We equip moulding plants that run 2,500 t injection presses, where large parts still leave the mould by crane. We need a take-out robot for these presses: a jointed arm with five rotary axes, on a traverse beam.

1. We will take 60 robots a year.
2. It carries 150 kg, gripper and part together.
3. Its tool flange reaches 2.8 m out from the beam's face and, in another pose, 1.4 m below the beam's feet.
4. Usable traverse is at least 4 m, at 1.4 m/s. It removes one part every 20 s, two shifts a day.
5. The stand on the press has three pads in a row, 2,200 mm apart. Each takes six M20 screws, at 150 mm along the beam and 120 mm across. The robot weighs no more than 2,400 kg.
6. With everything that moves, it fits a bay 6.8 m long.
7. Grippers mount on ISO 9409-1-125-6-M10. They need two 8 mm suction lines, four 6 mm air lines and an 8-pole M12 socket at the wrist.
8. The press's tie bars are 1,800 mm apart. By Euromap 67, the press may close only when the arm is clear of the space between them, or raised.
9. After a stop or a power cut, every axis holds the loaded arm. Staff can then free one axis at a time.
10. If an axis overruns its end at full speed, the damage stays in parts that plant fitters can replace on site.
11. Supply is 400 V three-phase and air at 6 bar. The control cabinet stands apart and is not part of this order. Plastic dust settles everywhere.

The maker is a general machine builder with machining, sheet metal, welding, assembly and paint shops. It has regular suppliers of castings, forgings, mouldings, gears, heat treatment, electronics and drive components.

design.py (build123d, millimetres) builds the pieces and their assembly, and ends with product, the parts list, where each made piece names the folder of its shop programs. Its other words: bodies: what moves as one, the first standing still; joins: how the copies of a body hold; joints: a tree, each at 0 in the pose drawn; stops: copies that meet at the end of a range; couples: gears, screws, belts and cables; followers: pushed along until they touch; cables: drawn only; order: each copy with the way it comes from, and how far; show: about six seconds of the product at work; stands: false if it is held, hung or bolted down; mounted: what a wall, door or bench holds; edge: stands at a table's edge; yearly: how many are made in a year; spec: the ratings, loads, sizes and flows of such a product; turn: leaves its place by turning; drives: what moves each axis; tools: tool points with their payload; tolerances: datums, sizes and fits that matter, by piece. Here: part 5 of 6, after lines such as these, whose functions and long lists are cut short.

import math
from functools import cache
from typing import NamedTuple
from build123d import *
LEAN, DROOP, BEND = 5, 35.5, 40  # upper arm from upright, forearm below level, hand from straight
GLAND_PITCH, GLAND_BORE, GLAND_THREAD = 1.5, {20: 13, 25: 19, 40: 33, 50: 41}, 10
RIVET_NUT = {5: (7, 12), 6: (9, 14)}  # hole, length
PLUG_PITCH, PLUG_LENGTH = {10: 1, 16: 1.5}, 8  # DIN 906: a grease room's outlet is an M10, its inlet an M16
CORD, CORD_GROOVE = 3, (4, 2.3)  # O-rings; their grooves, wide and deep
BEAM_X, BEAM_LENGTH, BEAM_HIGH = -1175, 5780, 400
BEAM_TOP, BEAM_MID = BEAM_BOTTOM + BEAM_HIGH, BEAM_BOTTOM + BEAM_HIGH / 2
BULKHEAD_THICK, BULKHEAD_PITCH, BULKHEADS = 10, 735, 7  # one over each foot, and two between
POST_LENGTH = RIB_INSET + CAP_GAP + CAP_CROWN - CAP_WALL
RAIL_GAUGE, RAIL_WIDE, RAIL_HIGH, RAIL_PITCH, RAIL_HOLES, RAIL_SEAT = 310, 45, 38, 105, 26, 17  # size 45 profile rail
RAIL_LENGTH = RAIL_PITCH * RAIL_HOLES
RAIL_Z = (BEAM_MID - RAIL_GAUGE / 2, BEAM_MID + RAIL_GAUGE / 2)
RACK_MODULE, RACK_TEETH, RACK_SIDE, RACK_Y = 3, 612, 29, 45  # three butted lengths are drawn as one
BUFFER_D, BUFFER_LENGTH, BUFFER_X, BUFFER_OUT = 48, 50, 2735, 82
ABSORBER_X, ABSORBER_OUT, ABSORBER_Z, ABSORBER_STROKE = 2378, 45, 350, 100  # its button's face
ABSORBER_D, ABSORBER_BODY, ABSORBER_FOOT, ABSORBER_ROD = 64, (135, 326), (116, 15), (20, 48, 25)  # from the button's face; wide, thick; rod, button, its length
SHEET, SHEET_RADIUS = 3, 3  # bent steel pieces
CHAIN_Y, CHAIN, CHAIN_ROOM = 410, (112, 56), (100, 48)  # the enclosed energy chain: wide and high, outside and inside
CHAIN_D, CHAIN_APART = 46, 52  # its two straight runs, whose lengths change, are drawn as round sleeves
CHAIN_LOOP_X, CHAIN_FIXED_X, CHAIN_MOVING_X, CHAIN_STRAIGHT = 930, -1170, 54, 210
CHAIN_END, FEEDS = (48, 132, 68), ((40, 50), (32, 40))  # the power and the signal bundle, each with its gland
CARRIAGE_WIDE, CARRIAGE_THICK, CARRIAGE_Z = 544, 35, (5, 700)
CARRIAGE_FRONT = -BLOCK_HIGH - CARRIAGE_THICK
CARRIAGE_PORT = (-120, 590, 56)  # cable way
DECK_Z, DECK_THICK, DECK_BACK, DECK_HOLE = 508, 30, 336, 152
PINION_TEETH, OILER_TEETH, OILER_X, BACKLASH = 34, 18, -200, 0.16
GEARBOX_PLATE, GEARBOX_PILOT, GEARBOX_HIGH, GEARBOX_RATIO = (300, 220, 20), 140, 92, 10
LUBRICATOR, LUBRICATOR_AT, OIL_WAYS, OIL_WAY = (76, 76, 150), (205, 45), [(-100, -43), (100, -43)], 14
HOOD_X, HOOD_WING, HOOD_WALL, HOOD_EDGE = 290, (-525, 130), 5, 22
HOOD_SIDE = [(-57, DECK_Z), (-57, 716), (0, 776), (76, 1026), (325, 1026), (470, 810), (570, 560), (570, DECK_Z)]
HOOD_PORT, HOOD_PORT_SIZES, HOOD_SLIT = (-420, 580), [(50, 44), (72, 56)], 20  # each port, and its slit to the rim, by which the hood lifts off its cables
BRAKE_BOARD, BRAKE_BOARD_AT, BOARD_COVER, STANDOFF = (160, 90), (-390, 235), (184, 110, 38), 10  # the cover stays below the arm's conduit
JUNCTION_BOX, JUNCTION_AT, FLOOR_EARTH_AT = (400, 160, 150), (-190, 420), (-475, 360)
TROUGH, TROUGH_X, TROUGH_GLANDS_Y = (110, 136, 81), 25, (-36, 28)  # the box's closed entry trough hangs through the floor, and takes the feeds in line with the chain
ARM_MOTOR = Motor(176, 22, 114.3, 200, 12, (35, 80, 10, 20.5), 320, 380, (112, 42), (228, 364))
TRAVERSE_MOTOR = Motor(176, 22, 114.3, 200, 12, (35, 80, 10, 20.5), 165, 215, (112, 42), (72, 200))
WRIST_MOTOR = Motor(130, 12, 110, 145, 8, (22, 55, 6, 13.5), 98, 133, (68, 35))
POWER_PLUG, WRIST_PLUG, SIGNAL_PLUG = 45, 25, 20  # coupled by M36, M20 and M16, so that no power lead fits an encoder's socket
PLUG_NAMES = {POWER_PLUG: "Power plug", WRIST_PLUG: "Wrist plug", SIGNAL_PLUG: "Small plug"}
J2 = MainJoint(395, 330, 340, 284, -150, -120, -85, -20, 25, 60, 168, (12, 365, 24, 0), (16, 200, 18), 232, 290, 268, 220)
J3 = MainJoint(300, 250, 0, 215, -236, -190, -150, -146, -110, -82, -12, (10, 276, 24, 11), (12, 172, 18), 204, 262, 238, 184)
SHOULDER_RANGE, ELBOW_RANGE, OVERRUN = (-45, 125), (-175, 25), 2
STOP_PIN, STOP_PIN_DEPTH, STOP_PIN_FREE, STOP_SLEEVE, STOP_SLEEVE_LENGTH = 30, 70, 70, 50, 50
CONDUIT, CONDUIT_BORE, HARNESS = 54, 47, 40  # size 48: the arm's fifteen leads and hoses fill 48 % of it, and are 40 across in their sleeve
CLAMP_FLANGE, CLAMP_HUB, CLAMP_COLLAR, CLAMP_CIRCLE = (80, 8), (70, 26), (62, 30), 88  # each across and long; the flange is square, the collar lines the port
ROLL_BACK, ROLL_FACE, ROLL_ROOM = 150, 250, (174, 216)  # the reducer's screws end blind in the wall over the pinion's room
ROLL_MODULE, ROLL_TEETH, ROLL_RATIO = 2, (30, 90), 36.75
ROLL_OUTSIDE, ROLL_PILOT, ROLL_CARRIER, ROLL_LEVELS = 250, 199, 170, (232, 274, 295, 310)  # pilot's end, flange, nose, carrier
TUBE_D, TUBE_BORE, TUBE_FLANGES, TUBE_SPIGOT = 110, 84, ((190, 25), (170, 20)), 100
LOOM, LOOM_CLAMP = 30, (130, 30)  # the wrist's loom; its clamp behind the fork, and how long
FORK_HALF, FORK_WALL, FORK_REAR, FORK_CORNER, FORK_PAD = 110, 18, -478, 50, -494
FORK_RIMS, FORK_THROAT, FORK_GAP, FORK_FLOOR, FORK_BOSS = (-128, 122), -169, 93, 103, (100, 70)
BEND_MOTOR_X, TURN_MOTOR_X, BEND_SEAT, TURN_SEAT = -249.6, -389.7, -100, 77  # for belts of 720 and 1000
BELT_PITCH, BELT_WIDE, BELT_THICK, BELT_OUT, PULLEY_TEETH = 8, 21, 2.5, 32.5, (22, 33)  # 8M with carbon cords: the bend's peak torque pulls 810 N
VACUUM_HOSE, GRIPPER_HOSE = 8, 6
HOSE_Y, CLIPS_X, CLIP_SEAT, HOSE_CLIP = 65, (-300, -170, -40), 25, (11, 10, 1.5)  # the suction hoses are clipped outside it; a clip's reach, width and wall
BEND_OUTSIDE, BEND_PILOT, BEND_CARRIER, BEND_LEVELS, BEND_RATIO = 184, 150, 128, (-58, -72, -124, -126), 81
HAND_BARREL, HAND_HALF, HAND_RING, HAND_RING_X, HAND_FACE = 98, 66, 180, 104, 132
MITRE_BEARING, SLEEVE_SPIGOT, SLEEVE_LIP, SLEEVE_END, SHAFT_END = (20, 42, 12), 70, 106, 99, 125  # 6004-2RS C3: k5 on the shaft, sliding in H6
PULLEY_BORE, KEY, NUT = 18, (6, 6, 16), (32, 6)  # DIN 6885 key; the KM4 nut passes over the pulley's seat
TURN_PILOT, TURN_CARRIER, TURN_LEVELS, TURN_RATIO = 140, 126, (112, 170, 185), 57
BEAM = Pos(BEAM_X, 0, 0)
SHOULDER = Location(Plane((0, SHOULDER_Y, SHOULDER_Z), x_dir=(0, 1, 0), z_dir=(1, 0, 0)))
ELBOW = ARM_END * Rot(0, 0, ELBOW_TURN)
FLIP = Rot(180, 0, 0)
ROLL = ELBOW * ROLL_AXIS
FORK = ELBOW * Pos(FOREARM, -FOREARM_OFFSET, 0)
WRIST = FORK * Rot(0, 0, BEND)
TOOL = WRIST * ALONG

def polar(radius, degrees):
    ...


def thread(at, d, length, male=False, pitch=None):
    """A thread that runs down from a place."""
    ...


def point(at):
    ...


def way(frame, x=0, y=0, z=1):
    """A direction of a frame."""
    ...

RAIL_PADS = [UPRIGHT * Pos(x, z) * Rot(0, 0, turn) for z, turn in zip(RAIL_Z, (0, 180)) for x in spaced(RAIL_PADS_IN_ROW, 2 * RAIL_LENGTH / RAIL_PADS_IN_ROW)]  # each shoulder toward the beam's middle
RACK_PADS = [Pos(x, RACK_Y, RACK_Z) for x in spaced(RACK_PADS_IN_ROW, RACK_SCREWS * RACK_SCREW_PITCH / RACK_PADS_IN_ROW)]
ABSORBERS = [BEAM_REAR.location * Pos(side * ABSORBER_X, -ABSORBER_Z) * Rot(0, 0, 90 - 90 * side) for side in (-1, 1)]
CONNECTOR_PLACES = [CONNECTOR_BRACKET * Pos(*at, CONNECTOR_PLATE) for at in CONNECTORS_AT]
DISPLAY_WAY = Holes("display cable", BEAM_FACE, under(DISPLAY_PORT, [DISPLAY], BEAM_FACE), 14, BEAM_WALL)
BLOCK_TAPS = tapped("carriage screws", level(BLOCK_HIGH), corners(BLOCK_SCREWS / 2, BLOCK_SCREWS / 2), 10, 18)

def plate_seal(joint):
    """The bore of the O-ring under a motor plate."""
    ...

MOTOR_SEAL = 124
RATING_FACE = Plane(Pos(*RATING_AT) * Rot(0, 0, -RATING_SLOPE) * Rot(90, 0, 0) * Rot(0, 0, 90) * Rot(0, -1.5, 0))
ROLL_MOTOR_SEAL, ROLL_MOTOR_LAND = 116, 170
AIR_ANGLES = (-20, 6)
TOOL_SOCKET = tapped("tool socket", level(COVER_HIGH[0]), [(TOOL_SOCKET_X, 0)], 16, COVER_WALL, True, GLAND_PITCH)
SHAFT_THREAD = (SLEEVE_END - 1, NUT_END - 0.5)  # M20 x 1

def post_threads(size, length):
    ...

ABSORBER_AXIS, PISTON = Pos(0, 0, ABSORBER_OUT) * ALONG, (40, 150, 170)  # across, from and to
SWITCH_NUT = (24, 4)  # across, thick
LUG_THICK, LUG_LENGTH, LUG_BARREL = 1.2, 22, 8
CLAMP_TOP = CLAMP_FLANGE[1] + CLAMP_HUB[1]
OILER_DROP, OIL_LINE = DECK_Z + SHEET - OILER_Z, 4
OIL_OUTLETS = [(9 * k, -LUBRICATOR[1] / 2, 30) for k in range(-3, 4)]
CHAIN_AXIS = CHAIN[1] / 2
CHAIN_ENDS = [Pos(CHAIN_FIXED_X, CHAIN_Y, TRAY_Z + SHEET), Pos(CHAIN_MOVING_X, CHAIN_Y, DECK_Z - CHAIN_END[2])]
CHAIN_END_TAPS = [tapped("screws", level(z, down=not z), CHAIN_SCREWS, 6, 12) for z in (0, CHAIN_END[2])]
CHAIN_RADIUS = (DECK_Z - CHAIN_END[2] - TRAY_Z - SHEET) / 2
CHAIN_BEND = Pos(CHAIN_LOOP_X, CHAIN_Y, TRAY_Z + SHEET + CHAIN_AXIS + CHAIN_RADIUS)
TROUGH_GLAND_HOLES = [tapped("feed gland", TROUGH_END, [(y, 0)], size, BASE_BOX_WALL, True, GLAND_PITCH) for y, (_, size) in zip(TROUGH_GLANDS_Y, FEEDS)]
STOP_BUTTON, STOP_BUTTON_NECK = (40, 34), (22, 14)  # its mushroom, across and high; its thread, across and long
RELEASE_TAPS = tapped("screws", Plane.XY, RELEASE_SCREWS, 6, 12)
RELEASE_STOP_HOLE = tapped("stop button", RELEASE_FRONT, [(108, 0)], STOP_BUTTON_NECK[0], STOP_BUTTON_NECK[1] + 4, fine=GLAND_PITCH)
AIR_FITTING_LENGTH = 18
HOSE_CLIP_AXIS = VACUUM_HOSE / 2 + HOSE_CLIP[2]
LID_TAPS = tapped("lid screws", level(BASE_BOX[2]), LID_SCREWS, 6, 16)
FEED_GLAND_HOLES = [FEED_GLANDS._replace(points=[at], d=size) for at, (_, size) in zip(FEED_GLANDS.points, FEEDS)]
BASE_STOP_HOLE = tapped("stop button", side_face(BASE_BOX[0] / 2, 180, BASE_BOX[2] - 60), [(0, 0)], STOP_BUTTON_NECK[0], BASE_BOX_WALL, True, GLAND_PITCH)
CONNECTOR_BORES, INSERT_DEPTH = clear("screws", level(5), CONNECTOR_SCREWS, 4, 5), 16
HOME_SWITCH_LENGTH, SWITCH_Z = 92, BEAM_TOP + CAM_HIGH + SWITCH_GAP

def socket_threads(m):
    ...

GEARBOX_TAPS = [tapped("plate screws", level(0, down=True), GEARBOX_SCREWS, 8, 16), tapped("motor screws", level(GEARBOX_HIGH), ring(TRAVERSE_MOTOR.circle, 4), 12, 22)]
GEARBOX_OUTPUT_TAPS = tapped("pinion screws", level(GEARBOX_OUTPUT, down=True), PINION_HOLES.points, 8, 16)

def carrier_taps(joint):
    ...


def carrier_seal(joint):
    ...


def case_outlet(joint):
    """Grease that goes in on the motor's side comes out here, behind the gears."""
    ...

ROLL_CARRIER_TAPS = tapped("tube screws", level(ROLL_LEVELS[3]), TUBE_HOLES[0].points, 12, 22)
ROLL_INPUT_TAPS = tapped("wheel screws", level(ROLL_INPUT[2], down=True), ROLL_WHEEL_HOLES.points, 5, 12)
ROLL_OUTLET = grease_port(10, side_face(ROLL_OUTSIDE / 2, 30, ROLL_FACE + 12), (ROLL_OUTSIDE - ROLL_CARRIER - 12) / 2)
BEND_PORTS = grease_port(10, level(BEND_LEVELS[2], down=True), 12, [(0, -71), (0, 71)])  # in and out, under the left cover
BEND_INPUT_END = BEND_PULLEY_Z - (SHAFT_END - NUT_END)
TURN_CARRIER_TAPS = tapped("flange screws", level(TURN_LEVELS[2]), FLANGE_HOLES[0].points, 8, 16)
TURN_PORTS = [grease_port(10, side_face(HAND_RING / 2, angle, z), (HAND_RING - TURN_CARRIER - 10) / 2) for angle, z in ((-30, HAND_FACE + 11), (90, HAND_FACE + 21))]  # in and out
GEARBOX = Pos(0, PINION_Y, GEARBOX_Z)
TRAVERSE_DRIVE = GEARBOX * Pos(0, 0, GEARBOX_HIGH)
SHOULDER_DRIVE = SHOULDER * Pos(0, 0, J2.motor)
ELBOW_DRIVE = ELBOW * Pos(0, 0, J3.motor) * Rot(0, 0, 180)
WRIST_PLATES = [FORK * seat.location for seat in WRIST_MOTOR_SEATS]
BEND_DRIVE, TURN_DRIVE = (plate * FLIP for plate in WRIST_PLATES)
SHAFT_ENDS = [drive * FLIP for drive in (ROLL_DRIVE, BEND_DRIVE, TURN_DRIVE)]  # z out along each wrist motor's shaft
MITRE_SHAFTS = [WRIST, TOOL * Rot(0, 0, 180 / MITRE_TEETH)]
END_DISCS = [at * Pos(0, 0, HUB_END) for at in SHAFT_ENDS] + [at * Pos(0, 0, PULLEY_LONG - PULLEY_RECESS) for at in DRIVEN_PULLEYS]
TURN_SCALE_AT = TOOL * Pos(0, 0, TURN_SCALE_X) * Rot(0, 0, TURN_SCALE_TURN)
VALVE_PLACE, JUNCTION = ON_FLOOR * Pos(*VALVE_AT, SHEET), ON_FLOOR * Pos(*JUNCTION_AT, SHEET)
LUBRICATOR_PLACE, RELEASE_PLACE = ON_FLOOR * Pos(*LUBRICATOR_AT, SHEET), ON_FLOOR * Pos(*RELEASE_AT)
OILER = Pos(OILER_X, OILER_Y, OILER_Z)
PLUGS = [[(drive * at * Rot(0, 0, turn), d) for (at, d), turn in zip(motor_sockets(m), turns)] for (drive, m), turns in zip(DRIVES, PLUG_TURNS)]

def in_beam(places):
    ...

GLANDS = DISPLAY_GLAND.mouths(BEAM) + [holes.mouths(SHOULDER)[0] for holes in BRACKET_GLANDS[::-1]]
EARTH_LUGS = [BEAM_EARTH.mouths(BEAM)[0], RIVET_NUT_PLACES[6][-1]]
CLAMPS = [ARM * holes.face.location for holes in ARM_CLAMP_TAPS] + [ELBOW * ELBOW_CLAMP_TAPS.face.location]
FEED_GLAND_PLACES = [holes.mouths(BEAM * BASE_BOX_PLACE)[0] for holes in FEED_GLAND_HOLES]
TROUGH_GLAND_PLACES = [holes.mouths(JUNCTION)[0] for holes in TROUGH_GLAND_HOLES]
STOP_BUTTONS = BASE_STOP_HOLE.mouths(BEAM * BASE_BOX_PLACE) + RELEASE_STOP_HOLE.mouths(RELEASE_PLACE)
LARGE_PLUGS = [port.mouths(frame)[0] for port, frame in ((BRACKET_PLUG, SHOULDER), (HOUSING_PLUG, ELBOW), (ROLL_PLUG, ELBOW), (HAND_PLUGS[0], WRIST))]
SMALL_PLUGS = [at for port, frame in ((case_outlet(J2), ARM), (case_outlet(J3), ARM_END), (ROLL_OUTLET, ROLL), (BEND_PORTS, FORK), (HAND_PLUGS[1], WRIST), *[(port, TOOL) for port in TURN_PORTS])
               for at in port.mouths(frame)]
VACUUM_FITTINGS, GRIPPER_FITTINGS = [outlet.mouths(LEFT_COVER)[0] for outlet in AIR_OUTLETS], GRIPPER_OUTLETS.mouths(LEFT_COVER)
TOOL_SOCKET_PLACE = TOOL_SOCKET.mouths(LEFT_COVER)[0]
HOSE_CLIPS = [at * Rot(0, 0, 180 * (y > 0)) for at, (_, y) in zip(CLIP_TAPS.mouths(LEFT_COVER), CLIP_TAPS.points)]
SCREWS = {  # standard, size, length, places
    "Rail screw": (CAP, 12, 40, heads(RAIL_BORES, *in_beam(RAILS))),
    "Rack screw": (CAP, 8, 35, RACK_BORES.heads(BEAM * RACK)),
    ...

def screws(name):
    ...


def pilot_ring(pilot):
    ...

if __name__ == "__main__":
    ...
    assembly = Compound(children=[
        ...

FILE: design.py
        *screws("Wrist motor screw"),  # Wrist motor screw
        *screws("Tube root screw"),  # Tube root screw
        *screws("Tube end screw"),  # Tube end screw
        *screws("Wrist plate screw"),  # Wrist plate screw
        *screws("Bend case screw"),  # Bend case screw
        *screws("Bend carrier screw"),  # Bend carrier screw
        *screws("Sleeve screw"),  # Sleeve screw
        *screws("End screw"),  # End screw
        *screws("Turn case screw"),  # Turn case screw
        *screws("Flange screw"),  # Flange screw
        *screws("Cover screw"),  # Cover screw
        *screws("Shaft cap screw"),  # Shaft cap screw
    ])


# ======================================================================== product


def each(name, *numbers):
    """Copies by their numbers; all of a screw's if none is given."""
    return [f"{name}-{k}" for k in numbers or range(1, len(SCREWS[name][3]) + 1)]


def run(name, first, last):
    return each(name, *range(first, last + 1))


def one(*names):
    return [f"{name}-1" for name in names]


def motor(kind, k):
    """The parts of a motor that stand still, then its rotor."""
    return [f"{kind} {part}-{k}" for part in ("stator", "brake", "encoder", "rotor")]


def reducer(kind):
    return one(*[f"{kind} reducer {part}" for part in ("case", "carrier", "input")])


def made(name, material, finish, **more):
    return {name: {"folder": name.lower().replace(" ", "_"), "material": material, "finish": finish, **more}}


def bought(name, what, material, finish, grams, threads=None):
    return {name: {"bought": what, "material": material, "finish": finish, "grams": grams, **({"threads": threads} if threads else {})}}


def motor_pieces(kind, m, what, grams):
    sockets = socket_threads(m)
    return (bought(f"{kind} stator", what, "steel", "#14161f paint", grams[0], sockets if m.box else None)
            | bought(f"{kind} brake", what, "steel", "#14161f paint", grams[1], None if m.box else sockets)
            | bought(f"{kind} encoder", what, "aluminium", "#34363c paint", grams[2])
            | bought(f"{kind} rotor", what, "steel", "steel", grams[3], [thread(Pos(0, 0, -m.shaft[1]) * FLIP, 6, 16)]))


def reducer_pieces(kind, what, finish, grams, ports, carrier=None, shaft=None):
    return (bought(f"{kind} reducer case", what, "steel", finish, grams[0], [t for port in ports for t in port.threads()])
            | bought(f"{kind} reducer carrier", what, "steel", "steel", grams[1], carrier) | bought(f"{kind} reducer input", what, "steel", "steel", grams[2], shaft))


def o_ring(name, ring_bore):
    return {name: {"bought": f"ORING {ring_bore}x{CORD}", "material": "rubber NBR"}}


WHITE, BLACK, CHAIN_FINISH = "#eef0f3 paint", "#16161a paint", "#1a2236 plastic"
# Elbow housing, forearm tube, fork and hand are of A356-T6, with a yield of 190 MPa or more; the grade is listed without its temper
S235, C45, GEAR_STEEL, IRON, CAST_AL, AL = "mild steel S235", "steel C45", "case-hardening steel 16MnCr5", "ductile iron", "aluminium A356", "aluminium 6061-T6"
GEARBOX_NAME, OILER_NAME = "planetary gearbox size 140, 10:1, flange output, 650 Nm", "felt lubrication pinion module 3, 18 teeth, with hollow flanged axle"
ABSORBER_NAME = f"hydraulic shock absorber M{ABSORBER_D} on a foot, stroke {ABSORBER_STROKE}, 3400 J, with return spring"
SCREW_FINISHES = {f"{name} screw": finish for finish, names in (("blackened steel", ("Rail", "Rail stop", "Rack")), (WHITE, ("Block", "Bracket", "Shoulder case"))) for name in names}

PIECES = {}
for entry in (
    *[made(name, "structural steel S355", WHITE) for name in ("Beam", "Beam top", "Beam bottom", "Beam back")],
    made("Foot", S235, WHITE), made("End rib", S235, WHITE), made("End cap", "ABS", "#eef0f3 plastic"),
    made("Rail stop", S235, "zinc steel"), made("Buffer block", S235, WHITE), made("Home cam", S235, "blackened steel"), made("Zone cam", S235, "zinc steel"),
    made("Display case", AL, "aluminium"), made("Display board", "FR4", "green"), made("Display window", "acrylic", "#f0302a plastic"), made("Display mask", "steel DC01", BLACK),
    made("Chain tray", "steel DC01", WHITE), made("Chain guide", "mild steel S235", WHITE), made("Connector bracket", "steel DC01", WHITE),
    made("Carriage plate", S235, WHITE), made("Deck", S235, WHITE), made("Gearbox plate", S235, "zinc steel"), made("Jack bar", S235, "zinc steel"), made("Traverse pinion", GEAR_STEEL, "steel"),
    made("Hood floor", "steel DC01", WHITE), made("Hood", "HDPE", "#eef0f3 plastic"), made("Brake board", "FR4", "green"),
    made("Shoulder bracket", IRON, WHITE), made("Rating plate", "aluminium 5052-H32", "#24482c paint"), made("Switch plate", S235, BLACK),
    made("Shoulder motor plate", AL, "aluminium"), made("Upper arm", IRON, WHITE), made("Shoulder scale", "stainless steel 304", "stainless steel"), made("Elbow scale", "stainless steel 304", "stainless steel"),
    made("Elbow housing", CAST_AL, WHITE), made("Elbow motor plate", AL, "aluminium"), made("Roll pinion", GEAR_STEEL, "steel"), made("Roll wheel", GEAR_STEEL, "steel"), made("Cable tube", C45, "steel"),
    made("Forearm tube", CAST_AL, WHITE), made("Fork", CAST_AL, WHITE), made("Wrist motor plate", S235, "zinc steel"), made("End disc", "free-cutting steel 11SMnPb30", "blackened steel"),
    made("Left cover", CAST_AL, WHITE), made("Right cover", CAST_AL, WHITE), made("Shaft cap", AL, "#33363e paint"), made("Bend scale", "stainless steel 304", "stainless steel"),
    made("Turn scale", "stainless steel 304", "stainless steel"), made("Name plate", "aluminium 5052-H32", BLACK), made("Hand", CAST_AL, WHITE), made("Bearing sleeve", C45, "steel"), made("Bearing spacer", C45, "steel"),
    made("Mitre shaft", "alloy steel 42CrMo4", "steel", threads=[thread(Pos(0, 0, SHAFT_THREAD[1]), MITRE_BEARING[0], SHAFT_THREAD[1] - SHAFT_THREAD[0], True, 1)]), made("Tool flange", C45, "#5c7f9c steel"),
    made("Rail pad", S235, WHITE), made("Rack pad", S235, WHITE), made("Bulkhead", S235, "steel"), made("Buffer gusset", S235, WHITE), made("End cam", S235, "zinc steel"),
    made("Striker", S235, "zinc steel"), made("Stop pin", "alloy steel 42CrMo4", "steel"), made("Display reflector", "PA12", "white plastic"),
    bought("Cap post", f"hexagon spacer M8 x {POST_LENGTH}", "steel", "zinc steel", 90, post_threads(8, POST_LENGTH)),
    bought("Board post", f"hexagon spacer M3 x {STANDOFF}", "brass", "brass", 2, post_threads(3, STANDOFF)),
    bought("Rail", f"profile guide rail size 45 x {RAIL_LENGTH}, 58 HRC", "steel", "#66727f steel", 28400),
    bought("Guide block", "ball guide block size 45, preloaded, 77 kN, with wipers", "steel", "#8d8657 steel", 2800, BLOCK_TAPS.threads()),
    bought("Rack", f"rack module 3, 29 x 29, three lengths of {RACK_TEETH // 3} teeth, hardened and ground", "steel", "#39435a steel", 33000),
    bought("Buffer", "urethane buffer 48 x 50 with M12 stud", "rubber", "#b5653c rubber", 140, [thread(Location(), 12, 20, True)]),
    bought("Absorber body", ABSORBER_NAME, "steel", "blackened steel", 5500), bought("Absorber rod", ABSORBER_NAME, "steel", "chrome", 900),
    bought("Energy chain", f"enclosed energy chain {CHAIN_ROOM[1]} x {CHAIN_ROOM[0]}, 3.5 m", "PA6", CHAIN_FINISH, 7500),
    bought("Chain end", f"end bracket with strain relief for an enclosed energy chain {CHAIN_ROOM[1]} x {CHAIN_ROOM[0]}", "PA6", "black plastic", 230, [t for holes in CHAIN_END_TAPS for t in holes.threads()]),
    bought("Junction box", "junction box IP65 with a cable entry trough and two rows of spring terminals: 24 for 690 V 76 A, and 120 on two tiers for signals", "aluminium", "grey paint", 3900,
           [t for holes in TROUGH_GLAND_HOLES for t in holes.threads()]),
    bought("Board cover", f"cast cover {BOARD_COVER[0]} x {BOARD_COVER[1]} x {BOARD_COVER[2]} with two lugs, gasket and three cable glands, IP65", "aluminium", "grey paint", 400),
    bought("Release station", "brake release station IP65 with a key switch, 24 V 8 A, of one closing and two positively opening contacts, and six shrouded hold-to-run buttons of 24 V 2 A", "PC", "grey plastic", 750,
           RELEASE_TAPS.threads() + RELEASE_STOP_HOLE.threads()),
    bought("Stop button", "emergency stop button 22 mm to ISO 13850, latching, with two positively opening contacts, 24 V 3 A, IP65", "PA6", "#d0201c plastic", 45,
           [thread(Location(), *STOP_BUTTON_NECK, True, GLAND_PITCH)]),
    *[bought(f"{name} fitting", f"push-in bulkhead fitting for {hose} mm hose, M{hose + 4}, 10 bar", "brass", "nickel", grams, [thread(Location(), hose + 4, AIR_FITTING_LENGTH, True)])
      for name, hose, grams in (("Air", VACUUM_HOSE, 22), ("Gripper", GRIPPER_HOSE, 16))],
    bought("Tool socket", "panel socket M12, 8 poles, A-coded, 24 V 2 A", "brass", "nickel", 25, [thread(Location(), TOOL_SOCKET.d, AIR_FITTING_LENGTH, True, GLAND_PITCH)]),
    bought("Base box", "cast terminal box IP65, with gaskets", "aluminium", "grey paint", 4600, [t for holes in (LID_TAPS, *FEED_GLAND_HOLES, BASE_STOP_HOLE) for t in holes.threads()]),
    *[bought(f"{name} connector", f"heavy-duty connector size 24 B, keyed, with earthed frame and {what}", "aluminium", "grey paint", grams)
      for name, what, grams in (("Signal", "72 contacts of 10 A 250 V", 380), ("Base", "10 contacts of 70 A 1000 V", 460), ("Wrist", "15 contacts of 40 A 690 V and an air module", 420))],
    bought("Oiler axle", OILER_NAME, "steel", "steel", 420), bought("Oiler wheel", OILER_NAME, "felt", "#c9b98a felt", 20),
    bought("Lubricator", "battery-driven lubricator, 400 cm3, with a distributor of seven outlets", "aluminium", "grey paint", 1300),
    *[bought(f"{name} switch", f"inductive proximity switch M18 x 1, range 5 mm, 24 V 10 mA, {what}", "brass", "nickel", 70, [thread(Pos(0, 0, HOME_SWITCH_LENGTH - 14), 18, HOME_SWITCH_LENGTH - 14, True, 1)])
      for name, what in (("Home", "normally open"), *[(name, "safety type PL d with two outputs, which open over a cam") for name in ("Zone", "End")])],
    bought("Limit switch", "inductive block proximity switch 40 x 40 x 118, range 20 mm, 24 V 10 mA, safety type PL d with two outputs, which close at the arm", "PBT", "black plastic", 220),
    bought("Valve block", "valve block with two 5/2 valves and two vacuum ejectors with vacuum switches, 24 V 4 W", "aluminium", "aluminium", 900),
    bought("Gearbox case", GEARBOX_NAME, "steel", BLACK, 9000, [t for holes in GEARBOX_TAPS for t in holes.threads()]),
    bought("Gearbox output", GEARBOX_NAME, "steel", "steel", 4500, GEARBOX_OUTPUT_TAPS.threads()), bought("Gearbox input", GEARBOX_NAME, "steel", "steel", 1000),
    motor_pieces("Traverse", TRAVERSE_MOTOR, "AC servo motor 400 V 4.4 kW 28 Nm, with 24 V brake 44 Nm, shaft seal, absolute encoder and thermal protector", (14000, 4000, 600, 5000)),
    motor_pieces("Arm", ARM_MOTOR, "AC servo motor 400 V 7.5 kW 48 Nm, with 24 V brake 72 Nm, shaft seal, absolute encoder and thermal protector", (24000, 5500, 600, 9000)),
    motor_pieces("Wrist", WRIST_MOTOR, "AC servo motor 400 V 2 kW 9.5 Nm, with 24 V brake 14 Nm, shaft seal, absolute encoder and thermal protector", (4600, 1500, 250, 2050)),
    reducer_pieces("Shoulder", "cycloidal reducer size 700, 221:1, 7000 Nm at 15 rpm, 9000 Nm at a mean 6.5 rpm, 17500 Nm peak, with main bearings and seal", WHITE, (40000, 60000, 2000), [case_outlet(J2)], carrier_taps(J2).threads()),
    reducer_pieces("Elbow", "cycloidal reducer size 380, 185:1, 3700 Nm, with main bearings and seal", WHITE, (17000, 25500, 1500), [case_outlet(J3)], carrier_taps(J3).threads()),
    reducer_pieces("Roll", "hollow cycloidal reducer size 120, 36.75:1, 1180 Nm, with seal and main bearings for a moment of 3920 Nm, 7840 Nm momentary", "blackened steel", (8200, 11300, 1500), [ROLL_OUTLET],
                   ROLL_CARRIER_TAPS.threads(), ROLL_INPUT_TAPS.threads()),
    reducer_pieces("Bend", "cycloidal reducer size 90, 81:1, 880 Nm, with main bearings and seals", "steel", (3600, 5000, 600), [BEND_PORTS], None, [thread(Pos(0, 0, BEND_INPUT_END) * FLIP, 6, 14)]),
    reducer_pieces("Turn", "cycloidal reducer size 45, 57:1, 450 Nm, with main bearings and seal", WHITE, (3200, 4000, 500), TURN_PORTS, TURN_CARRIER_TAPS.threads()),
    bought("Motor pulley", f"timing pulley 8M, {PULLEY_TEETH[0]} teeth, flanged, bore 22", "steel", "blackened steel", 480),
    bought("Driven pulley", f"timing pulley 8M, {PULLEY_TEETH[1]} teeth, bore {PULLEY_BORE}", "steel", "blackened steel", 850),
    *[bought(f"{name} belt", f"polyurethane timing belt 8M-{length}-{BELT_WIDE} with carbon cords", "rubber", "black rubber", length // 10) for name, length in (("Bend", 720), ("Turn", 1000))],
    bought("Mitre gear", "mitre gear module 2.5, 24 teeth, hardened, bore 20", "steel", "steel", 280),
    bought("Key", "parallel key DIN 6885 A 6 x 6 x 16", "steel", "steel", 4),
    bought("Lock nut", "bearing lock nut KM4, M20 x 1, self-locking", "steel", "steel", 20, [thread(Pos(0, 0, NUT[1]), MITRE_BEARING[0], NUT[1], pitch=1)]),
    bought("Support bearing outer", "ball bearing 6820-2RS C3", "steel", "steel", 200), bought("Support bearing inner", "ball bearing 6820-2RS C3", "steel", "steel", 110),
    bought("Mitre bearing outer", "ball bearing 6004-2RS C3", "steel", "steel", 45), bought("Mitre bearing inner", "ball bearing 6004-2RS C3", "steel", "steel", 24),
    bought("Mitre seal", "radial shaft seal 26 x 37 x 7, for 0.5 bar", "rubber NBR", "black rubber", 6),
    bought("Lip seal", "radial shaft seal 60 x 75 x 8", "rubber NBR", "black rubber", 20),
    *[bought(name, f"taper plug DIN 906 M{size} x {PLUG_PITCH[size]}, with sealant", "steel", "blackened steel", grams, [thread(Location(), size, PLUG_LENGTH, True, PLUG_PITCH[size])])
      for name, size, grams in (("Grease plug", 16, 10), ("Small grease plug", 10, 4))],
    bought("Hood grommet", f"split cable grommet {CARRIAGE_PORT[2]} for a wall of {CARRIAGE_THICK}", "rubber NBR", "black rubber", 55),
    bought("Hood clamp", f"split rubber conduit clamp {CONDUIT} for a hole of {HOOD_PORT_SIZES[1][0]} in a wall of {HOOD_WALL}", "rubber NBR", "black rubber", 40),
    *[bought(f"{name} clamp", f"flanged split clamp for corrugated conduit size 48 ({CONDUIT} x {CONDUIT_BORE}), with gasket and steel-sleeved holes", "PA6", "black plastic", 130) for name in ("Arm", "Elbow")],
    bought("Hose clip", f"P-clip for {VACUUM_HOSE} mm hose, hole 4.5", "PA6", "black plastic", 1),
    *[bought(f"{name} gland", f"cable gland M{size} x {GLAND_PITCH}", "PA6", "light grey plastic", size / 2, [thread(Location(), size, GLAND_THREAD, True, GLAND_PITCH)])
      for name, size in (("Small", 20), ("Large", 25), ("Power", FEEDS[0][1]), ("Signal", FEEDS[1][1]))],
    bought("End cap washer", "large washer ISO 7093 size 8", "steel", "zinc steel", 6), bought("Hood washer", "large washer ISO 7093 size 6", "steel", "zinc steel", 3),
    *[bought(PLUG_NAMES[d], f"angled circular plug {what}", "aluminium", "#3b3d42 paint", grams, [thread(FLIP, 0.8 * d, 0.45 * d, pitch=1)])
      for d, what, grams in ((POWER_PLUG, "size 28, keyed, 70 A 600 V", 260), (WRIST_PLUG, "M20, keyed for power and brake, 20 A 600 V", 70), (SIGNAL_PLUG, "M16, keyed for signals, 10 poles, 3 A 60 V", 45))],
    o_ring("Shoulder carrier seal", carrier_seal(J2)), o_ring("Shoulder plate seal", plate_seal(J2)), o_ring("Elbow carrier seal", carrier_seal(J3)), o_ring("Elbow plate seal", plate_seal(J3)),
    o_ring("Motor seal", MOTOR_SEAL), o_ring("Roll motor seal", ROLL_MOTOR_SEAL), o_ring("Roll case seal", pilot_ring(ROLL_PILOT)), o_ring("Turn case seal", pilot_ring(TURN_PILOT)),
    o_ring("Sleeve seal", pilot_ring(SLEEVE_SPIGOT)),
    {"Dowel": {"bought": "ISO2338 8x32"}, "Large washer": {"bought": "ISO7089 M12"}, "Wrist plate washer": {"bought": "ISO7089 M8"}, "Jack nut": {"bought": "ISO4032 M10"}},
    *[bought(f"{name} nut", f"flush blind rivet nut M{size}", "steel", "zinc steel", grams, [thread(Pos(0, 0, -SHEET), size, RIVET_NUT[size][1] - SHEET)])
      for name, size, grams in (("Valve", 5, 1.6), ("Floor", 6, 3.4))],
    bought("Home switch nut", "thin lock nut M18 x 1", "brass", "nickel", 8, [thread(Pos(0, 0, SWITCH_NUT[1]), 18, SWITCH_NUT[1], pitch=1)]),
    bought("Earth lug", "ring terminal M6 for 10 mm2", "copper", "nickel", 4),
    bought("Stop sleeve", f"urethane sleeve {STOP_SLEEVE} x {STOP_PIN} x {STOP_SLEEVE_LENGTH}, 95 Shore A", "rubber", "black rubber", 75),
    bought("Loom clamp", f"split rubber bush {LOOM} for a bore of {TUBE_BORE}", "rubber NBR", "black rubber", 190),
    bought("Display grommet", f"split cable grommet {DISPLAY_WAY.d}, long neck", "rubber NBR", "black rubber", 2),
    {name: {"bought": f"{standard} M{size}x{length}", "finish": SCREW_FINISHES.get(name, "zinc steel")} for name, (standard, size, length, _) in SCREWS.items()},
):
    PIECES |= entry


def mitre_shaft(k):
    return each("Mitre shaft", k) + each("Mitre gear", k) + each("Lock nut", k) + each("Bearing spacer", k) + each("Key", 2 * k - 1, 2 * k) + each("Mitre bearing inner", 2 * k - 1, 2 * k)


def shaft_end(k):
    return each("End disc", k) + each("End screw", k)


BODIES = {
    "beam": one("Beam"),

    "carriage": [
        *run("Guide block", 1, 6), "Chain end-2", *run("Dowel", 1, 4), *run("Board post", 1, 4), *run("Board screw", 6, 9), *run("Chain screw", 5, 8), *run("Motor screw", 1, 8), *run("Motor plate screw", 1, 8),
        *one("Carriage plate", "Deck", "Gearbox plate", "Jack bar", "Gearbox case", "Oiler axle", "Home switch", "Hood floor", "Brake board", "Board cover", "Valve block", "Junction box", "Hood", "Hood grommet", "Hood clamp", "Large gland", "Shoulder bracket", "Rating plate",
             "Striker", "Zone switch", "Lubricator", "Release station",
             "Switch plate", "Limit switch", "Shoulder reducer carrier", "Shoulder carrier seal", "Shoulder motor plate", "Shoulder plate seal", "Motor seal", "Grease plug"),
        *motor("Traverse", 1)[:3], *motor("Arm", 1)[:3], *each("Power plug", 1, 2), *each("Small plug", 1, 2), *each("Small gland", 2, 3), *run("Hood washer", 1, 4),
        *run("Large washer", 1, 4), *run("Valve nut", 1, 6), *run("Floor nut", 1, 5), *each("Jack nut", 1, 2), *run("Home switch nut", 1, 4), *each("End switch", 1, 2), "Earth lug-2", "Earth screw-2",
        "Stop pin-3", "Stop sleeve-3", "Stop button-2", "Power gland-2", "Signal gland-2",
        *[c for name in ("Block", "Deck", "Striker", "Oiler", "Release station", "Gearbox", "Gearbox plate", "Jack bar", "Jack", "Floor", "Valve", "Hood", "Bracket", "Switch plate", "Limit switch",
                          "Shoulder carrier", "Rating plate") for c in each(f"{name} screw")]],
    "chain bend": one("Energy chain"),
    "left absorber": each("Absorber rod", 1),
    "right absorber": each("Absorber rod", 2),
    "pinion": one("Gearbox output", "Traverse pinion") + each("Pinion screw"),
    "traverse rotor": one("Traverse rotor", "Gearbox input"),
    "oiler": one("Oiler wheel"),
    "shoulder rotor": one("Arm rotor", "Shoulder reducer input"),
    "upper arm": [*one("Upper arm", "Shoulder reducer case", "Elbow reducer case", "Shoulder scale", "Elbow scale"), *each("Stop pin", 1, 2), *each("Stop sleeve", 1, 2), *each("Arm clamp", 1, 2), *run("Scale screw", 1, 4),
                  *run("Clamp screw", 1, 8), *each("Small grease plug", 1, 2), *each("Shoulder case screw"), *each("Elbow case screw")],
    "elbow housing": [
        *one("Elbow housing", "Elbow reducer carrier", "Elbow carrier seal", "Elbow motor plate", "Elbow plate seal", "Elbow clamp", "Roll motor seal", "Roll reducer case", "Roll case seal", "Lip seal"),
        *motor("Arm", 2)[:3], *motor("Wrist", 1)[:3], "Motor seal-2", "Power plug-3", "Wrist plug-1", *each("Small plug", 3, 4), *each("Grease plug", 2, 3), *run("Motor screw", 9, 12), *run("Motor plate screw", 9, 16),
        *run("Wrist motor screw", 1, 4), *run("Large washer", 5, 22), *run("Clamp screw", 9, 12), "Small grease plug-3", *each("Elbow carrier screw"), *each("Roll case screw")],
    "elbow rotor": ["Arm rotor-2", "Elbow reducer input-1"],
    "roll rotor": one("Wrist rotor", "Roll pinion") + shaft_end(1),
    "roll wheel": one("Roll wheel", "Roll reducer input") + each("Roll wheel screw"),
    "forearm": [
        *one("Fork", "Forearm tube", "Loom clamp", "Cable tube", "Roll reducer carrier", "Bend belt", "Turn belt", "Bend reducer case", "Support bearing outer", "Left cover", "Right cover", "Shaft cap", "Bend scale", "Name plate"),
        *motor("Wrist", 2)[:3], *motor("Wrist", 3)[:3], *each("Wrist motor plate", 1, 2), *run("Wrist plate washer", 1, 8), *each("Air fitting", 1, 2), *each("Small plug", 5, 6), *run("Wrist motor screw", 5, 12), *each("Scale screw", 5, 6),
        *each("Wrist plug", 2, 3), *run("Gripper fitting", 1, 4), "Tool socket-1", *run("Hose clip", 1, len(HOSE_CLIPS)), "Dowel-6", *run("Large washer", 23, 38), *each("Small grease plug", 4, 5),
        *[c for name in ("Tube root", "Tube end", "Wrist plate", "Bend case", "Cover", "Shaft cap", "Hose clip") for c in each(f"{name} screw")]],
    "bend rotor": ["Wrist rotor-2", "Motor pulley-1", *shaft_end(2)],
    "bend pulley": one("Bend reducer input", "Driven pulley") + shaft_end(4),
    "turn rotor": ["Wrist rotor-3", "Motor pulley-2", *shaft_end(3)],
    "hand": [*one("Hand", "Turn scale", "Bend reducer carrier", "Support bearing inner", "Turn reducer case", "Turn case seal"), "Grease plug-4", *each("Bearing sleeve", 1, 2), *each("Sleeve seal", 1, 2),
             *each("Mitre seal", 1, 2), *run("Small grease plug", 6, 8), *run("Mitre bearing outer", 1, 4), *each("Sleeve screw"), *each("Bend carrier screw"), *each("Turn case screw")],
    "cross shaft": [*mitre_shaft(1), "Driven pulley-2", *shaft_end(5)],
    "turn shaft": [*mitre_shaft(2), "Turn reducer input-1"],
    "flange": one("Tool flange", "Turn reducer carrier") + each("Dowel", 5) + each("Flange screw"),
}

JOINS = [
    *[[c, flat, "weld"] for c in run("Bulkhead", 1, BULKHEADS) + each("End rib", 1, 2) for flat in one("Beam", "Beam top", "Beam bottom")],  # MAG fillet welds, as are all
    *[[c, flat, "weld"] for c in one("Beam top", "Beam bottom") for flat in one("Beam", "Beam back")],  # the front's seams are also sealed outside, and dressed flush
    *[[c, "Beam-1", "weld"] for c in run("Rail pad", 1, len(RAIL_PADS))], *[[c, "Beam top-1", "weld"] for c in run("Rack pad", 1, len(RACK_PADS))],
    *[[c, "Beam bottom-1", "weld"] for c in run("Foot", 1, 3)],
    *[[f"Buffer gusset-{k}", f"Buffer block-{(k + 1) // 2}", "weld"] for k in range(1, 5)], *[[c, "Chain tray-1", "weld"] for c in each("Chain guide", 1, 2)],
    *[[c, "Carriage plate-1", "press"] for c in run("Dowel", 1, 4)], ["Dowel-5", "Turn reducer carrier-1", "press"], ["Dowel-6", "Forearm tube-1", "press"],  # m6 in H7, with retaining compound, as are the stop pins
    *[join for k, seat in enumerate(one("Upper arm", "Upper arm", "Shoulder bracket"), 1) for join in ([f"Stop pin-{k}", seat, "press"], [f"Stop sleeve-{k}", f"Stop pin-{k}", "press"])],
    *[[c, "Hood floor-1", "crimp"] for c in run("Valve nut", 1, 6) + run("Floor nut", 1, 5)],
    ["Display grommet-1", "Beam-1", "snap"], ["Loom clamp-1", "Forearm tube-1", "press"],
    ["Name plate-1", "Right cover-1", "glue"], ["Turn scale-1", "Hand-1", "glue"],  # self-adhesive plates
    ["Hood grommet-1", "Carriage plate-1", "snap"], ["Hood clamp-1", "Hood-1", "snap"],
    ["Lip seal-1", "Elbow housing-1", "press"], ["Cable tube-1", "Roll reducer carrier-1", "press"],
    ["Support bearing outer-1", "Fork-1", "press"], ["Support bearing inner-1", "Bearing sleeve-1", "press"],
    *[[f"Mitre seal-{k}", f"Bearing sleeve-{k}", "press"] for k in (1, 2)],
    *[[f"Mitre bearing inner-{k}", f"Mitre shaft-{(k + 1) // 2}", "press"] for k in range(1, 5)],  # k5 seats and P9 keyways, drawn at their nominal sizes
    *[[f"Key-{k}", f"Mitre shaft-{(k + 1) // 2}", "press"] for k in range(1, 5)],
]

STROKE = [BEAM_X + side * (BUFFER_X - BUFFER_LENGTH - CARRIAGE_WIDE / 2) for side in (-1, 1)]
X, Y, Z = [1, 0, 0], [0, 1, 0], [0, 0, 1]


def hinge(name, parent, child, frame, z=0, limits=None):
    """A joint about a frame's z."""
    return {"name": name, "type": "hinge", "on": parent, "moves": child, "at": point(frame * Pos(0, 0, z)), "axis": way(frame), **({"range": limits} if limits else {})}


JOINTS = [
    {"name": "traverse", "type": "slide", "on": "beam", "moves": "carriage", "at": [0, -RAIL_HIGH, BEAM_MID], "axis": X, "range": STROKE},
    hinge("shoulder", "carriage", "upper arm", SHOULDER, J2.seat, list(SHOULDER_RANGE)),
    hinge("elbow", "upper arm", "elbow housing", ELBOW, J3.seat, list(ELBOW_RANGE)),
    hinge("roll", "elbow housing", "forearm", ROLL, ROLL_LEVELS[1], [-180, 180]),
    hinge("bend", "forearm", "hand", FORK, 0, [-120 - BEND, 120 - BEND]),
    hinge("turn", "hand", "flange", TOOL, TURN_LEVELS[1], [-360, 360]),
    {"name": "chain bend", "type": "slide", "on": "beam", "moves": "chain bend", "at": point(CHAIN_BEND * Pos(0, 0, -CHAIN_RADIUS)), "axis": X, "range": [end / 2 for end in STROKE], "lifts_off": True},
    *[{"name": f"{side} absorber", "type": "slide", "on": "beam", "moves": f"{side} absorber", "at": point(at * ABSORBER_AXIS * Pos(0, 0, PISTON[1])), "axis": way(at, 1, 0, 0), "range": [0, ABSORBER_STROKE]}
      for side, at in zip(("left", "right"), in_beam(ABSORBERS))],
    hinge("pinion", "carriage", "pinion", GEARBOX), hinge("traverse rotor", "carriage", "traverse rotor", TRAVERSE_DRIVE), hinge("oiler", "carriage", "oiler", OILER),
    hinge("shoulder rotor", "carriage", "shoulder rotor", SHOULDER_DRIVE), hinge("elbow rotor", "elbow housing", "elbow rotor", ELBOW_DRIVE),
    hinge("roll wheel", "elbow housing", "roll wheel", ROLL, ROLL_FACE), hinge("roll rotor", "elbow housing", "roll rotor", SHAFT_ENDS[0]),
    hinge("bend pulley", "forearm", "bend pulley", FORK, BEND_SEAT), hinge("bend rotor", "forearm", "bend rotor", BEND_DRIVE),
    hinge("turn shaft", "hand", "turn shaft", TOOL, HAND_HALF), hinge("cross shaft", "hand", "cross shaft", WRIST, HAND_HALF), hinge("turn rotor", "forearm", "turn rotor", SHAFT_ENDS[2]),
]


def geared(follows, drive, ratio, follower, driver, **more):
    return {"follows": follows, "drive": drive, "ratio": ratio, "between": [follower, driver], **more}


COUPLES = [
    geared("pinion", "traverse", -360 / (math.pi * RACK_MODULE * PINION_TEETH), "Traverse pinion-1", "Rack-1"),
    geared("oiler", "traverse", -360 / (math.pi * RACK_MODULE * OILER_TEETH), "Oiler wheel-1", "Rack-1"),
    {"follows": "chain bend", "drive": "traverse", "ratio": 0.5, "cable": True},  # the chain's upper run draws it along
    geared("traverse rotor", "pinion", GEARBOX_RATIO, "Gearbox input-1", "Gearbox output-1", unit=True),
    geared("shoulder rotor", "shoulder", -J2.ratio, "Shoulder reducer input-1", "Shoulder reducer case-1", unit=True),
    geared("elbow rotor", "elbow", J3.ratio, "Elbow reducer input-1", "Elbow reducer case-1", unit=True),
    geared("roll wheel", "roll", ROLL_RATIO, "Roll reducer input-1", "Roll reducer carrier-1", unit=True),
    geared("roll rotor", "roll wheel", -ROLL_TEETH[1] / ROLL_TEETH[0], "Roll pinion-1", "Roll wheel-1"),
    geared("bend pulley", "bend", BEND_RATIO, "Bend reducer input-1", "Bend reducer carrier-1", unit=True),
    {"follows": "bend rotor", "drive": "bend pulley", "between": ["Motor pulley-1", "Driven pulley-1"], "belt": "Bend belt-1"},
    geared("turn shaft", "turn", TURN_RATIO, "Turn reducer input-1", "Turn reducer carrier-1", unit=True),
    geared("cross shaft", "turn shaft", -1, "Mitre gear-1", "Mitre gear-2"),
    # the last pulley also turns with the bend axis, which the controller makes up for
    {"follows": "turn rotor", "drive": "cross shaft", "between": ["Motor pulley-2", "Driven pulley-2"], "belt": "Turn belt-1"},
]


def drive(joint, kind, k, rated, peak, speed, **more):
    return {"joint": joint, "by": motor(kind, k)[::3], "rated": rated, "peak": peak, "speed": speed, "brake": True, **more}


def put(names, direction, travel):
    return {"put": names, "from": direction, "travel": travel}


def back(direction):
    return [-v for v in direction]


def group(name, steps, direction, travel):
    """Built on the bench, then fitted as one."""
    return [{"group": name, "steps": steps}, put([f"@{name}"], direction, travel)]


def fasten(name, *numbers):
    """One step for each direction that these screws come from."""
    _, size, length, places = SCREWS[name]
    steps = {}
    for k in numbers or range(1, len(places) + 1):
        steps.setdefault(tuple(round(v, 4) + 0.0 for v in way(places[k - 1])), []).append(f"{name}-{k}")
    return [put(names, list(direction), length + size + 5) for direction, names in steps.items()]


def ring_on(name, direction, travel=30):
    return put([name], direction, travel)


def screw_in(name, places, *numbers):
    """Plugs or fittings, each along its own hole."""
    return [put(each(name, k), way(places[k - 1]), 25) for k in numbers or range(1, len(places) + 1)]


def plug_in(k):
    """Both plugs of the k-th motor."""
    before = [d for pair in PLUGS[:k] for _, d in pair]
    steps = []
    for at, d in PLUGS[k]:
        before.append(d)
        steps.append(put([f"{PLUG_NAMES[d]}-{before.count(d)}"], way(at), d / 2))
    return steps


def cartridge(k):
    """A mitre shaft in its sleeve. Each bearing is pressed on by its inner ring; the outer rings slide into the sleeve."""
    shaft = MITRE_SHAFTS[k - 1]
    out, bearing = way(shaft), lambda n: each("Mitre bearing outer", n) + each("Mitre bearing inner", n)
    return [
        {"put": each("Mitre shaft", k)}, put(each("Key", 2 * k - 1), way(shaft, 1, 0, 0), 10), put(each("Mitre gear", k), out, 110), put(bearing(2 * k - 1), out, 90), put(each("Bearing spacer", k), out, 80),
        *group(f"sleeve {k}", [{"put": each("Bearing sleeve", k)}, put(each("Mitre seal", k), back(out), 30), put(each("Sleeve seal", k), back(out), 20)]
               + [put(one("Support bearing outer", "Support bearing inner"), back(out), 50)] * (k == 1), out, 90),
        put(bearing(2 * k), out, 50), put(each("Lock nut", k), out, 40), put(each("Key", 2 * k), way(shaft, 1, 0, 0), 10)]


def end_of(k, wheel, travel):
    out = way(END_DISCS[k - 1])
    return [put([wheel], out, travel), put(each("End disc", k), out, 20), *fasten("End screw", k)]


def main_drive(name, k):
    """Closes the shoulder or the elbow."""
    return [*fasten(f"{name} carrier screw"), ring_on(f"{name} plate seal-1", X, 80), put(one(f"{name} motor plate"), X, 80), *fasten("Motor plate screw", *range(8 * k - 7, 8 * k + 1)),
            ring_on(f"Motor seal-{k}", X), put(motor("Arm", k), X, 120), *fasten("Motor screw", *range(4 * k + 1, 4 * k + 5)), *plug_in(k)]


def wrist_drive(k, name):
    out = way(WRIST_PLATES[k - 2])
    steps = [{"put": motor("Wrist", k)}, put(each("Wrist motor plate", k - 1), out, 70), *fasten("Wrist motor screw", *range(4 * k - 3, 4 * k + 1)), *end_of(k, f"Motor pulley-{k - 1}", 60)]
    return [*group(f"{name} drive", steps, out, 260), put(run("Wrist plate washer", 4 * k - 7, 4 * k - 4), out, 10), *fasten("Wrist plate screw", *range(4 * k - 7, 4 * k - 3)), *plug_in(k + 2)]


FRONT, FORWARD, OUTWARD = back(Y), way(ROLL), way(TOOL)
ORDER = [
    # beam
    {"put": one("Beam")}, put(run("Bulkhead", 1, BULKHEADS) + each("End rib", 1, 2), Y, 30), put(one("Beam top"), Z, 30), put(one("Beam bottom"), back(Z), 30), put(one("Beam back"), Y, 30),
    put(run("Foot", 1, 3), back(Z), 30), put(run("Rail pad", 1, len(RAIL_PADS)), FRONT, 20), put(run("Rack pad", 1, len(RACK_PADS)), Z, 20),
    *[step for k in (1, 2) for step in group(f"buffer block {k}", [{"put": each("Buffer block", k)}, put(each("Buffer gusset", 2 * k - 1, 2 * k), FRONT, 90)], FRONT, 30)], *fasten("Buffer block screw"),
    put(each("Rail", 1, 3), FRONT, 30), put(each("Rail", 2, 4), FRONT, 30), *fasten("Rail screw"), put(one("Rack"), Z, 30), *fasten("Rack screw"),
    *[put(each("Guide block", k, k + 3), X, 2100) for k in (1, 2, 3)],
    put(run("Rail stop", 1, 4), FRONT, 50), *fasten("Rail stop screw"), put(["Buffer-1"], X, 30), put(["Buffer-2"], back(X), 30),
    *[put(each("Absorber body", k) + each("Absorber rod", k), Y, 30) for k in (1, 2)], *fasten("Absorber screw"),
    put(one("Home cam") + run("Zone cam", 1, 4) + each("End cam", 1, 2), Z, 30), *fasten("Cam screw"),
    put(one("Display grommet"), FRONT, 25), put(one("Display case"), FRONT, 30), *fasten("Display case screw"), put(one("Display board"), FRONT, 40), *fasten("Board screw", 1, 2, 3, 4, 5),
    put(one("Display reflector"), FRONT, 25), put(one("Display window"), FRONT, 20), put(one("Display mask"), FRONT, 20), *fasten("Mask screw"),
    *group("trough", [{"put": one("Chain tray")}, put(each("Chain guide", 1, 2), Z, 40)], Y, 30), put(one("Base box"), Y, 30), *fasten("Tray screw"),
    put(["Earth lug-1"], Y, 10), *fasten("Earth screw", 1), put(["Small gland-1"], Y, 20), put(one("Power gland", "Signal gland"), X, 20), *screw_in("Stop button", STOP_BUTTONS, 1),
    put(one("Connector bracket"), Y, 20), *fasten("Lid screw"), put(one("Signal connector", "Base connector", "Wrist connector"), Y, 30), *fasten("Connector screw"),
    put(each("Cap post", 1, 2), back(X), 40), put(each("Cap post", 3, 4), X, 40), put(["End cap-1"], back(X), 90), put(["End cap-2"], X, 90),
    put(each("End cap washer", 1, 2), back(X), 10), put(each("End cap washer", 3, 4), X, 10), *fasten("End cap screw"),
    # carriage
    put(one("Carriage plate"), FRONT, 30), *fasten("Block screw"), put(each("Dowel", 3, 4), Y, 30), put(one("Hood grommet"), FRONT, 50),
    *group("deck", [{"put": one("Deck")}, put(one("Striker"), back(Z), 20), *fasten("Striker screw")], Y, 30), *fasten("Deck screw"), put(each("Dowel", 1, 2), FRONT, 30),
    put(one("Home switch", "Zone switch") + each("End switch", 1, 2), Z, 100), put(run("Home switch nut", 1, 4), Z, 30), put(one("Jack bar"), Z, 30), *fasten("Jack bar screw"),
    *group("traverse drive", [{"put": one("Gearbox case", "Gearbox output", "Gearbox input")}, put(one("Gearbox plate"), back(Z), 90), *fasten("Gearbox screw"),
                              put(one("Traverse pinion"), back(Z), 20), *fasten("Pinion screw")], Z, 130),
    put(each("Jack nut", 1, 2), Y, 15), *fasten("Jack screw"), put(run("Large washer", 1, 4), Z, 10), *fasten("Gearbox plate screw"),
    *group("floor", [{"put": one("Hood floor")}, put(run("Valve nut", 1, 6) + ["Floor nut-5"], Z, 20), put(each("Floor nut", 1, 2), X, 20), put(each("Floor nut", 3, 4), back(X), 20)], Z, 150),
    *fasten("Floor screw"), put(["Earth lug-2"], Z, 10), *fasten("Earth screw", 2), put(["Chain end-1"], Z, 80), put(["Chain end-2"], back(Z), 20), *fasten("Chain screw"), put(one("Energy chain"), Z, 60),
    put(one("Oiler axle", "Oiler wheel"), Z, 100), put(one("Lubricator"), Z, 20), *fasten("Oiler screw"), put(one("Release station"), back(Z), 30), *fasten("Release station screw"), *screw_in("Stop button", STOP_BUTTONS, 2),
    put(run("Board post", 1, 4), Z, 20), put(one("Brake board"), Z, 20), *fasten("Board screw", 6, 7, 8, 9), put(one("Board cover"), Z, 40), put(one("Valve block"), Z, 20), put(one("Junction box"), Z, TROUGH[2] + 10), *fasten("Valve screw"),
    put(["Power gland-2", "Signal gland-2"], X, 20), put(motor("Traverse", 1), Z, 100), *fasten("Motor screw", 1, 2, 3, 4), *plug_in(0),
    put(one("Shoulder bracket"), FRONT, 40), *fasten("Bracket screw"), put(one("Rating plate"), way(SHOULDER * RATING_FACE.location), 10), *fasten("Rating plate screw"), *screw_in("Grease plug", LARGE_PLUGS, 1),
    put(["Stop pin-3"], back(X), STOP_PIN_DEPTH + 10), put(["Stop sleeve-3"], back(X), 60), put(["Small gland-2"], Z, 20), put(["Small gland-3", "Large gland-1"], X, 20),
    # upper arm and elbow
    *group("upper arm", [
        {"put": one("Upper arm")}, put(each("Arm clamp", 1, 2), back(X), 40), *fasten("Clamp screw", *range(1, 9)), put(one("Shoulder scale", "Elbow scale"), X, 10), *fasten("Scale screw", 1, 2, 3, 4),
        put(each("Stop pin", 1, 2), X, STOP_PIN_DEPTH + 10), put(each("Stop sleeve", 1, 2), X, 60),
        put(reducer("Shoulder"), X, 50), *fasten("Shoulder case screw"), put(reducer("Elbow"), X, 60), *fasten("Elbow case screw"), *screw_in("Small grease plug", SMALL_PLUGS, 1, 2),
        ring_on("Shoulder carrier seal-1", X, 150), ring_on("Elbow carrier seal-1", X, 100)], back(X), 260),
    *main_drive("Shoulder", 1),
    put(one("Switch plate"), FRONT, 10), *fasten("Switch plate screw"), put(one("Limit switch"), FRONT, 10), *fasten("Limit switch screw"),
    put(one("Elbow housing"), X, 140), put(run("Large washer", 5, 22), X, 100), *main_drive("Elbow", 2), put(one("Elbow clamp"), X, 40), *fasten("Clamp screw", 9, 10, 11, 12),
    *screw_in("Grease plug", LARGE_PLUGS, 2, 3),
    # roll axis
    put(one("Lip seal"), FORWARD, 90),
    *group("roll reducer", [{"put": reducer("Roll")}, put(one("Roll wheel"), back(FORWARD), 20), *fasten("Roll wheel screw"), ring_on("Roll case seal-1", back(FORWARD), 70)], FORWARD, 80),
    *fasten("Roll case screw"), *screw_in("Small grease plug", SMALL_PLUGS, 3), put(one("Cable tube"), FORWARD, 160), ring_on("Roll motor seal-1", back(FORWARD)),
    *group("roll drive", [{"put": motor("Wrist", 1)}, *end_of(1, "Roll pinion-1", 60)], back(FORWARD), 80), *fasten("Wrist motor screw", 1, 2, 3, 4), *plug_in(3),
    put(one("Forearm tube"), FORWARD, 20), put(run("Large washer", 23, 30), FORWARD, 10), *fasten("Tube root screw"), put(one("Loom clamp"), FORWARD, 150),
    put(["Dowel-6"], FORWARD, 20), put(one("Fork"), FORWARD, 20), put(run("Large washer", 31, 38), back(FORWARD), 10), *fasten("Tube end screw"),
    # wrist
    *group("hand", [{"put": one("Hand")}, *screw_in("Grease plug", LARGE_PLUGS, 4), put(one("Turn scale"), way(TURN_SCALE_AT, 1, 0, 0), 20), *group("turn cartridge", cartridge(2), OUTWARD, 130), *fasten("Sleeve screw", *range(7, 13)),
                    ring_on("Turn case seal-1", OUTWARD), put(reducer("Turn"), OUTWARD, 50), *fasten("Turn case screw"), *screw_in("Small grease plug", SMALL_PLUGS, 6, 7, 8),
                    put(["Dowel-5"], OUTWARD, 20), put(one("Tool flange"), OUTWARD, 20), *fasten("Flange screw")], OUTWARD, 260),
    put(reducer("Bend"), back(X), 90), *fasten("Bend case screw"), *fasten("Bend carrier screw"), *screw_in("Small grease plug", SMALL_PLUGS, 4, 5),
    *group("cross cartridge", cartridge(1), X, 130), *fasten("Sleeve screw", *range(1, 7)),
    *end_of(4, "Driven pulley-1", 40), *end_of(5, "Driven pulley-2", 40), *wrist_drive(2, "bend"), *wrist_drive(3, "turn"),
    {"put": one("Bend belt", "Turn belt"), "in_place": "wound"},  # endless belts, looped over their pulleys and tensioned by the motor plates
    # the left cover is fitted out on the bench, and connected while it is held off the fork; the slack of its lines stays behind the belt's guard
    *group("left cover", [{"put": one("Left cover")}, *screw_in("Air fitting", VACUUM_FITTINGS), *screw_in("Gripper fitting", GRIPPER_FITTINGS), *screw_in("Tool socket", [TOOL_SOCKET_PLACE]),
                          put(run("Hose clip", 1, len(HOSE_CLIPS)), X, 30), *fasten("Hose clip screw")], back(X), 60),
    put(one("Right cover"), X, 60), *fasten("Cover screw"),
    put(one("Shaft cap", "Bend scale", "Name plate"), X, 20), *fasten("Shaft cap screw"), *fasten("Scale screw", 5, 6),
    put(one("Hood"), Z, 480), put(one("Hood clamp"), FRONT, 20),  # the hood drops over its cables by their slits; the split clamp follows
    put(each("Hood washer", 1, 2), X, 10), put(each("Hood washer", 3, 4), back(X), 10), *fasten("Hood screw"),
]


# ---- Cables

WORLD = Location()
BLACK_CABLE, GREY_HOSE, BLUE_HOSE, OIL_HOSE, EARTH_LEAD = "black rubber", "#55565a rubber", "#2a62b8 plastic", "#d8cfa8 plastic", "#9ab829 plastic"


def via(body, frame, *stations):
    """Stations (x, y, z, then the heading) in a frame, on a body."""
    return [[body, point(frame * Pos(*s[:3])), [round(v, 4) for v in Vector(way(frame, *s[3:])).normalized()]] for s in stations]


def cable(d, *stretches, finish=BLACK_CABLE):
    return {"d": d, "finish": finish, "through": [station for stretch in stretches for station in stretch]}


def into_plug(body, k, which):
    """The power plug (0) or the encoder plug (1) of the k-th motor."""
    at, d = PLUGS[k][which]
    return via(body, at, (1.45 * d, 0, 1.7 * d, -1, 0, 0))


def into_lug(body, k):
    return via(body, EARTH_LUGS[k], (LUG_LENGTH, 0, LUG_BARREL / 2, -1, 0, 0))


def on_carriage(*stations):
    return via("carriage", WORLD, *stations)


def from_box(*stations):
    """Stations from the middle of the junction box's foot."""
    return via("carriage", JUNCTION, *stations)


def energy_chain(y):
    """Its lower run and bend, then its upper run."""
    r, half = CHAIN_RADIUS, CHAIN_END[0] / 2
    top = via("chain bend", CHAIN_BEND, (-CHAIN_STRAIGHT, y, r, -1, 0, 0))
    return [cable(CHAIN_D, via("beam", CHAIN_ENDS[0], (-half, y, CHAIN_AXIS, 1, 0, 0), (half, y, CHAIN_AXIS, 1, 0, 0)),
                  via("chain bend", CHAIN_BEND, (-CHAIN_STRAIGHT, y, -r, 1, 0, 0), (0, y, -r, 1, 0, 0), (r, y, 0, 0, 0, 1), (0, y, r, -1, 0, 0)), top, finish=CHAIN_FINISH),
            cable(CHAIN_D, top, via("carriage", CHAIN_ENDS[1], (half, y, CHAIN_AXIS, -1, 0, 0), (-half, y, CHAIN_AXIS, -1, 0, 0)), finish=CHAIN_FINISH)]


def from_connector(k, y=0):
    return via("beam", BEAM * CONNECTOR_PLACES[k], (0, y, -INSERT_DEPTH, 0, 0, -1))


def into_feed_gland(k):
    return via("beam", FEED_GLAND_PLACES[k], (0, 0, -GLAND_THREAD, 0, 0, 1))


def feed(k, side):
    """From a connector through its gland into the chain, and from the chain through a second gland into the junction box."""
    y, d = side * CHAIN_APART / 2, FEEDS[k][0]
    return [cable(d, from_connector(1 - k, 25), into_feed_gland(k), via("beam", FEED_GLAND_PLACES[k], (0, 0, 26, 0, 0, 1)), via("beam", CHAIN_ENDS[0], (-CHAIN_END[0] / 2, y, CHAIN_AXIS, 1, 0, 0))),
            cable(d, via("carriage", CHAIN_ENDS[1], (-CHAIN_END[0] / 2, y, CHAIN_AXIS, -1, 0, 0)), via("carriage", TROUGH_GLAND_PLACES[k], (0, 0, 26, 0, 0, -1), (0, 0, -GLAND_THREAD, 0, 0, -1))),
            *energy_chain(y)]


def oil_line(k, *stretches):
    return cable(OIL_LINE, via("carriage", LUBRICATOR_PLACE, (*OIL_OUTLETS[k], 0, -1, 0)), *stretches, finish=OIL_HOSE)


def to_block(k, way_k, beside, x, z):
    """Through a way in the deck, and down behind the carriage plate to the nipple at x on the rail at z."""
    (u, v), nipple = OIL_WAYS[way_k], -47
    down = [(u + beside, v, DECK_Z + 4, 0, 0, -1), (u + beside, v, DECK_Z - DECK_THICK - 4, 0, 0, -1)]
    past = [(math.copysign(108, u) + 1.5 * beside, nipple, RAIL_Z[1] - 20, 0, 0, -1)] * (z < BEAM_MID)
    return oil_line(k, on_carriage((u + beside + 26, -22, DECK_Z + 34, -1, -0.4, 0), *down, *past, (x, nipple, z + 5, 0, 0, -1)))


def through_gland(body, k):
    """Outward through the k-th gland."""
    return via(body, GLANDS[k], (0, 0, -32, 0, 0, 1), (0, 0, 26, 0, 0, 1))


def through_bracket(x, z, k):
    """From the junction box through the carriage plate and out by a gland; x and z set it beside its neighbours."""
    x, z = CARRIAGE_PORT[0] + x, CARRIAGE_PORT[1] + z
    return on_carriage((x, JUNCTION_AT[1] - JUNCTION_BOX[1] / 2, z - 12, 0, -1, 0), (x, HOOD_SIDE[0][0] + 20, z, 0, -1, 0), (x, CARRIAGE_FRONT - 10, z, 0, -1, 0)) + through_gland("carriage", k)


def at_elbow(*stations):
    return via("elbow housing", ELBOW, *stations)


def in_fork(*stations):
    return via("forearm", FORK, *stations)


def in_clamp(k, sense):
    """Both ends of a conduit clamp, toward its hub (1) or its collar (-1)."""
    return via("upper arm" if k < 2 else "elbow housing", CLAMPS[k], *[(0, 0, z, 0, 0, sense) for z in (-CLAMP_COLLAR[1], CLAMP_TOP)[::sense]])


def from_conduit(x, y):
    """Where a branch leaves the conduit's end, beside the others."""
    return via("elbow housing", CLAMPS[2], (x, y, CLAMP_TOP, 0, 0, 1))


WRIST_SPLIT = in_fork((FORK_PAD - 90, 0, 0, 1, 0, 0))


def past_turn_motor(side, z):
    return in_fork((FORK_PAD, side * 26, z, 1, side * 0.4, 0), (-442, side * 54, z, 1, side * 0.75, 0), (TURN_MOTOR_X, side * 76, z, 1, 0, 0))


def to_left_cover(d, side, fitting, *stations, finish=BLUE_HOSE):
    """Past a rear corner of the turn motor, by further stations, and into a fitting."""
    corner = [(FORK_PAD, side * 14, -8, 1, side * 0.15, -0.05), (-449, side * 56, -40, 0.1, side * 0.2, -1), (-447, side * 58, -85, 0, 0, -1)]
    return cable(d, WRIST_SPLIT, in_fork(*corner, *stations), via("forearm", fitting, (0, 0, -AIR_FITTING_LENGTH, 0, 0, 1)), finish=finish)


def suction_hose(k, side):
    """Through its clips, and round the nose of the belt's guard."""
    z, angle = FORK_RIMS[0] - CLIP_SEAT + HOSE_CLIP_AXIS, side * 36 - AIR_ANGLES[k]
    straight = [(x, side * HOSE_Y, z, 1, 0, 0) for x in (-380, *CLIPS_X, 0)]
    return to_left_cover(VACUUM_HOSE, side, VACUUM_FITTINGS[k], *straight, (*polar(HOSE_Y - 1, angle), z, *polar(1, angle - side * 90), 0))
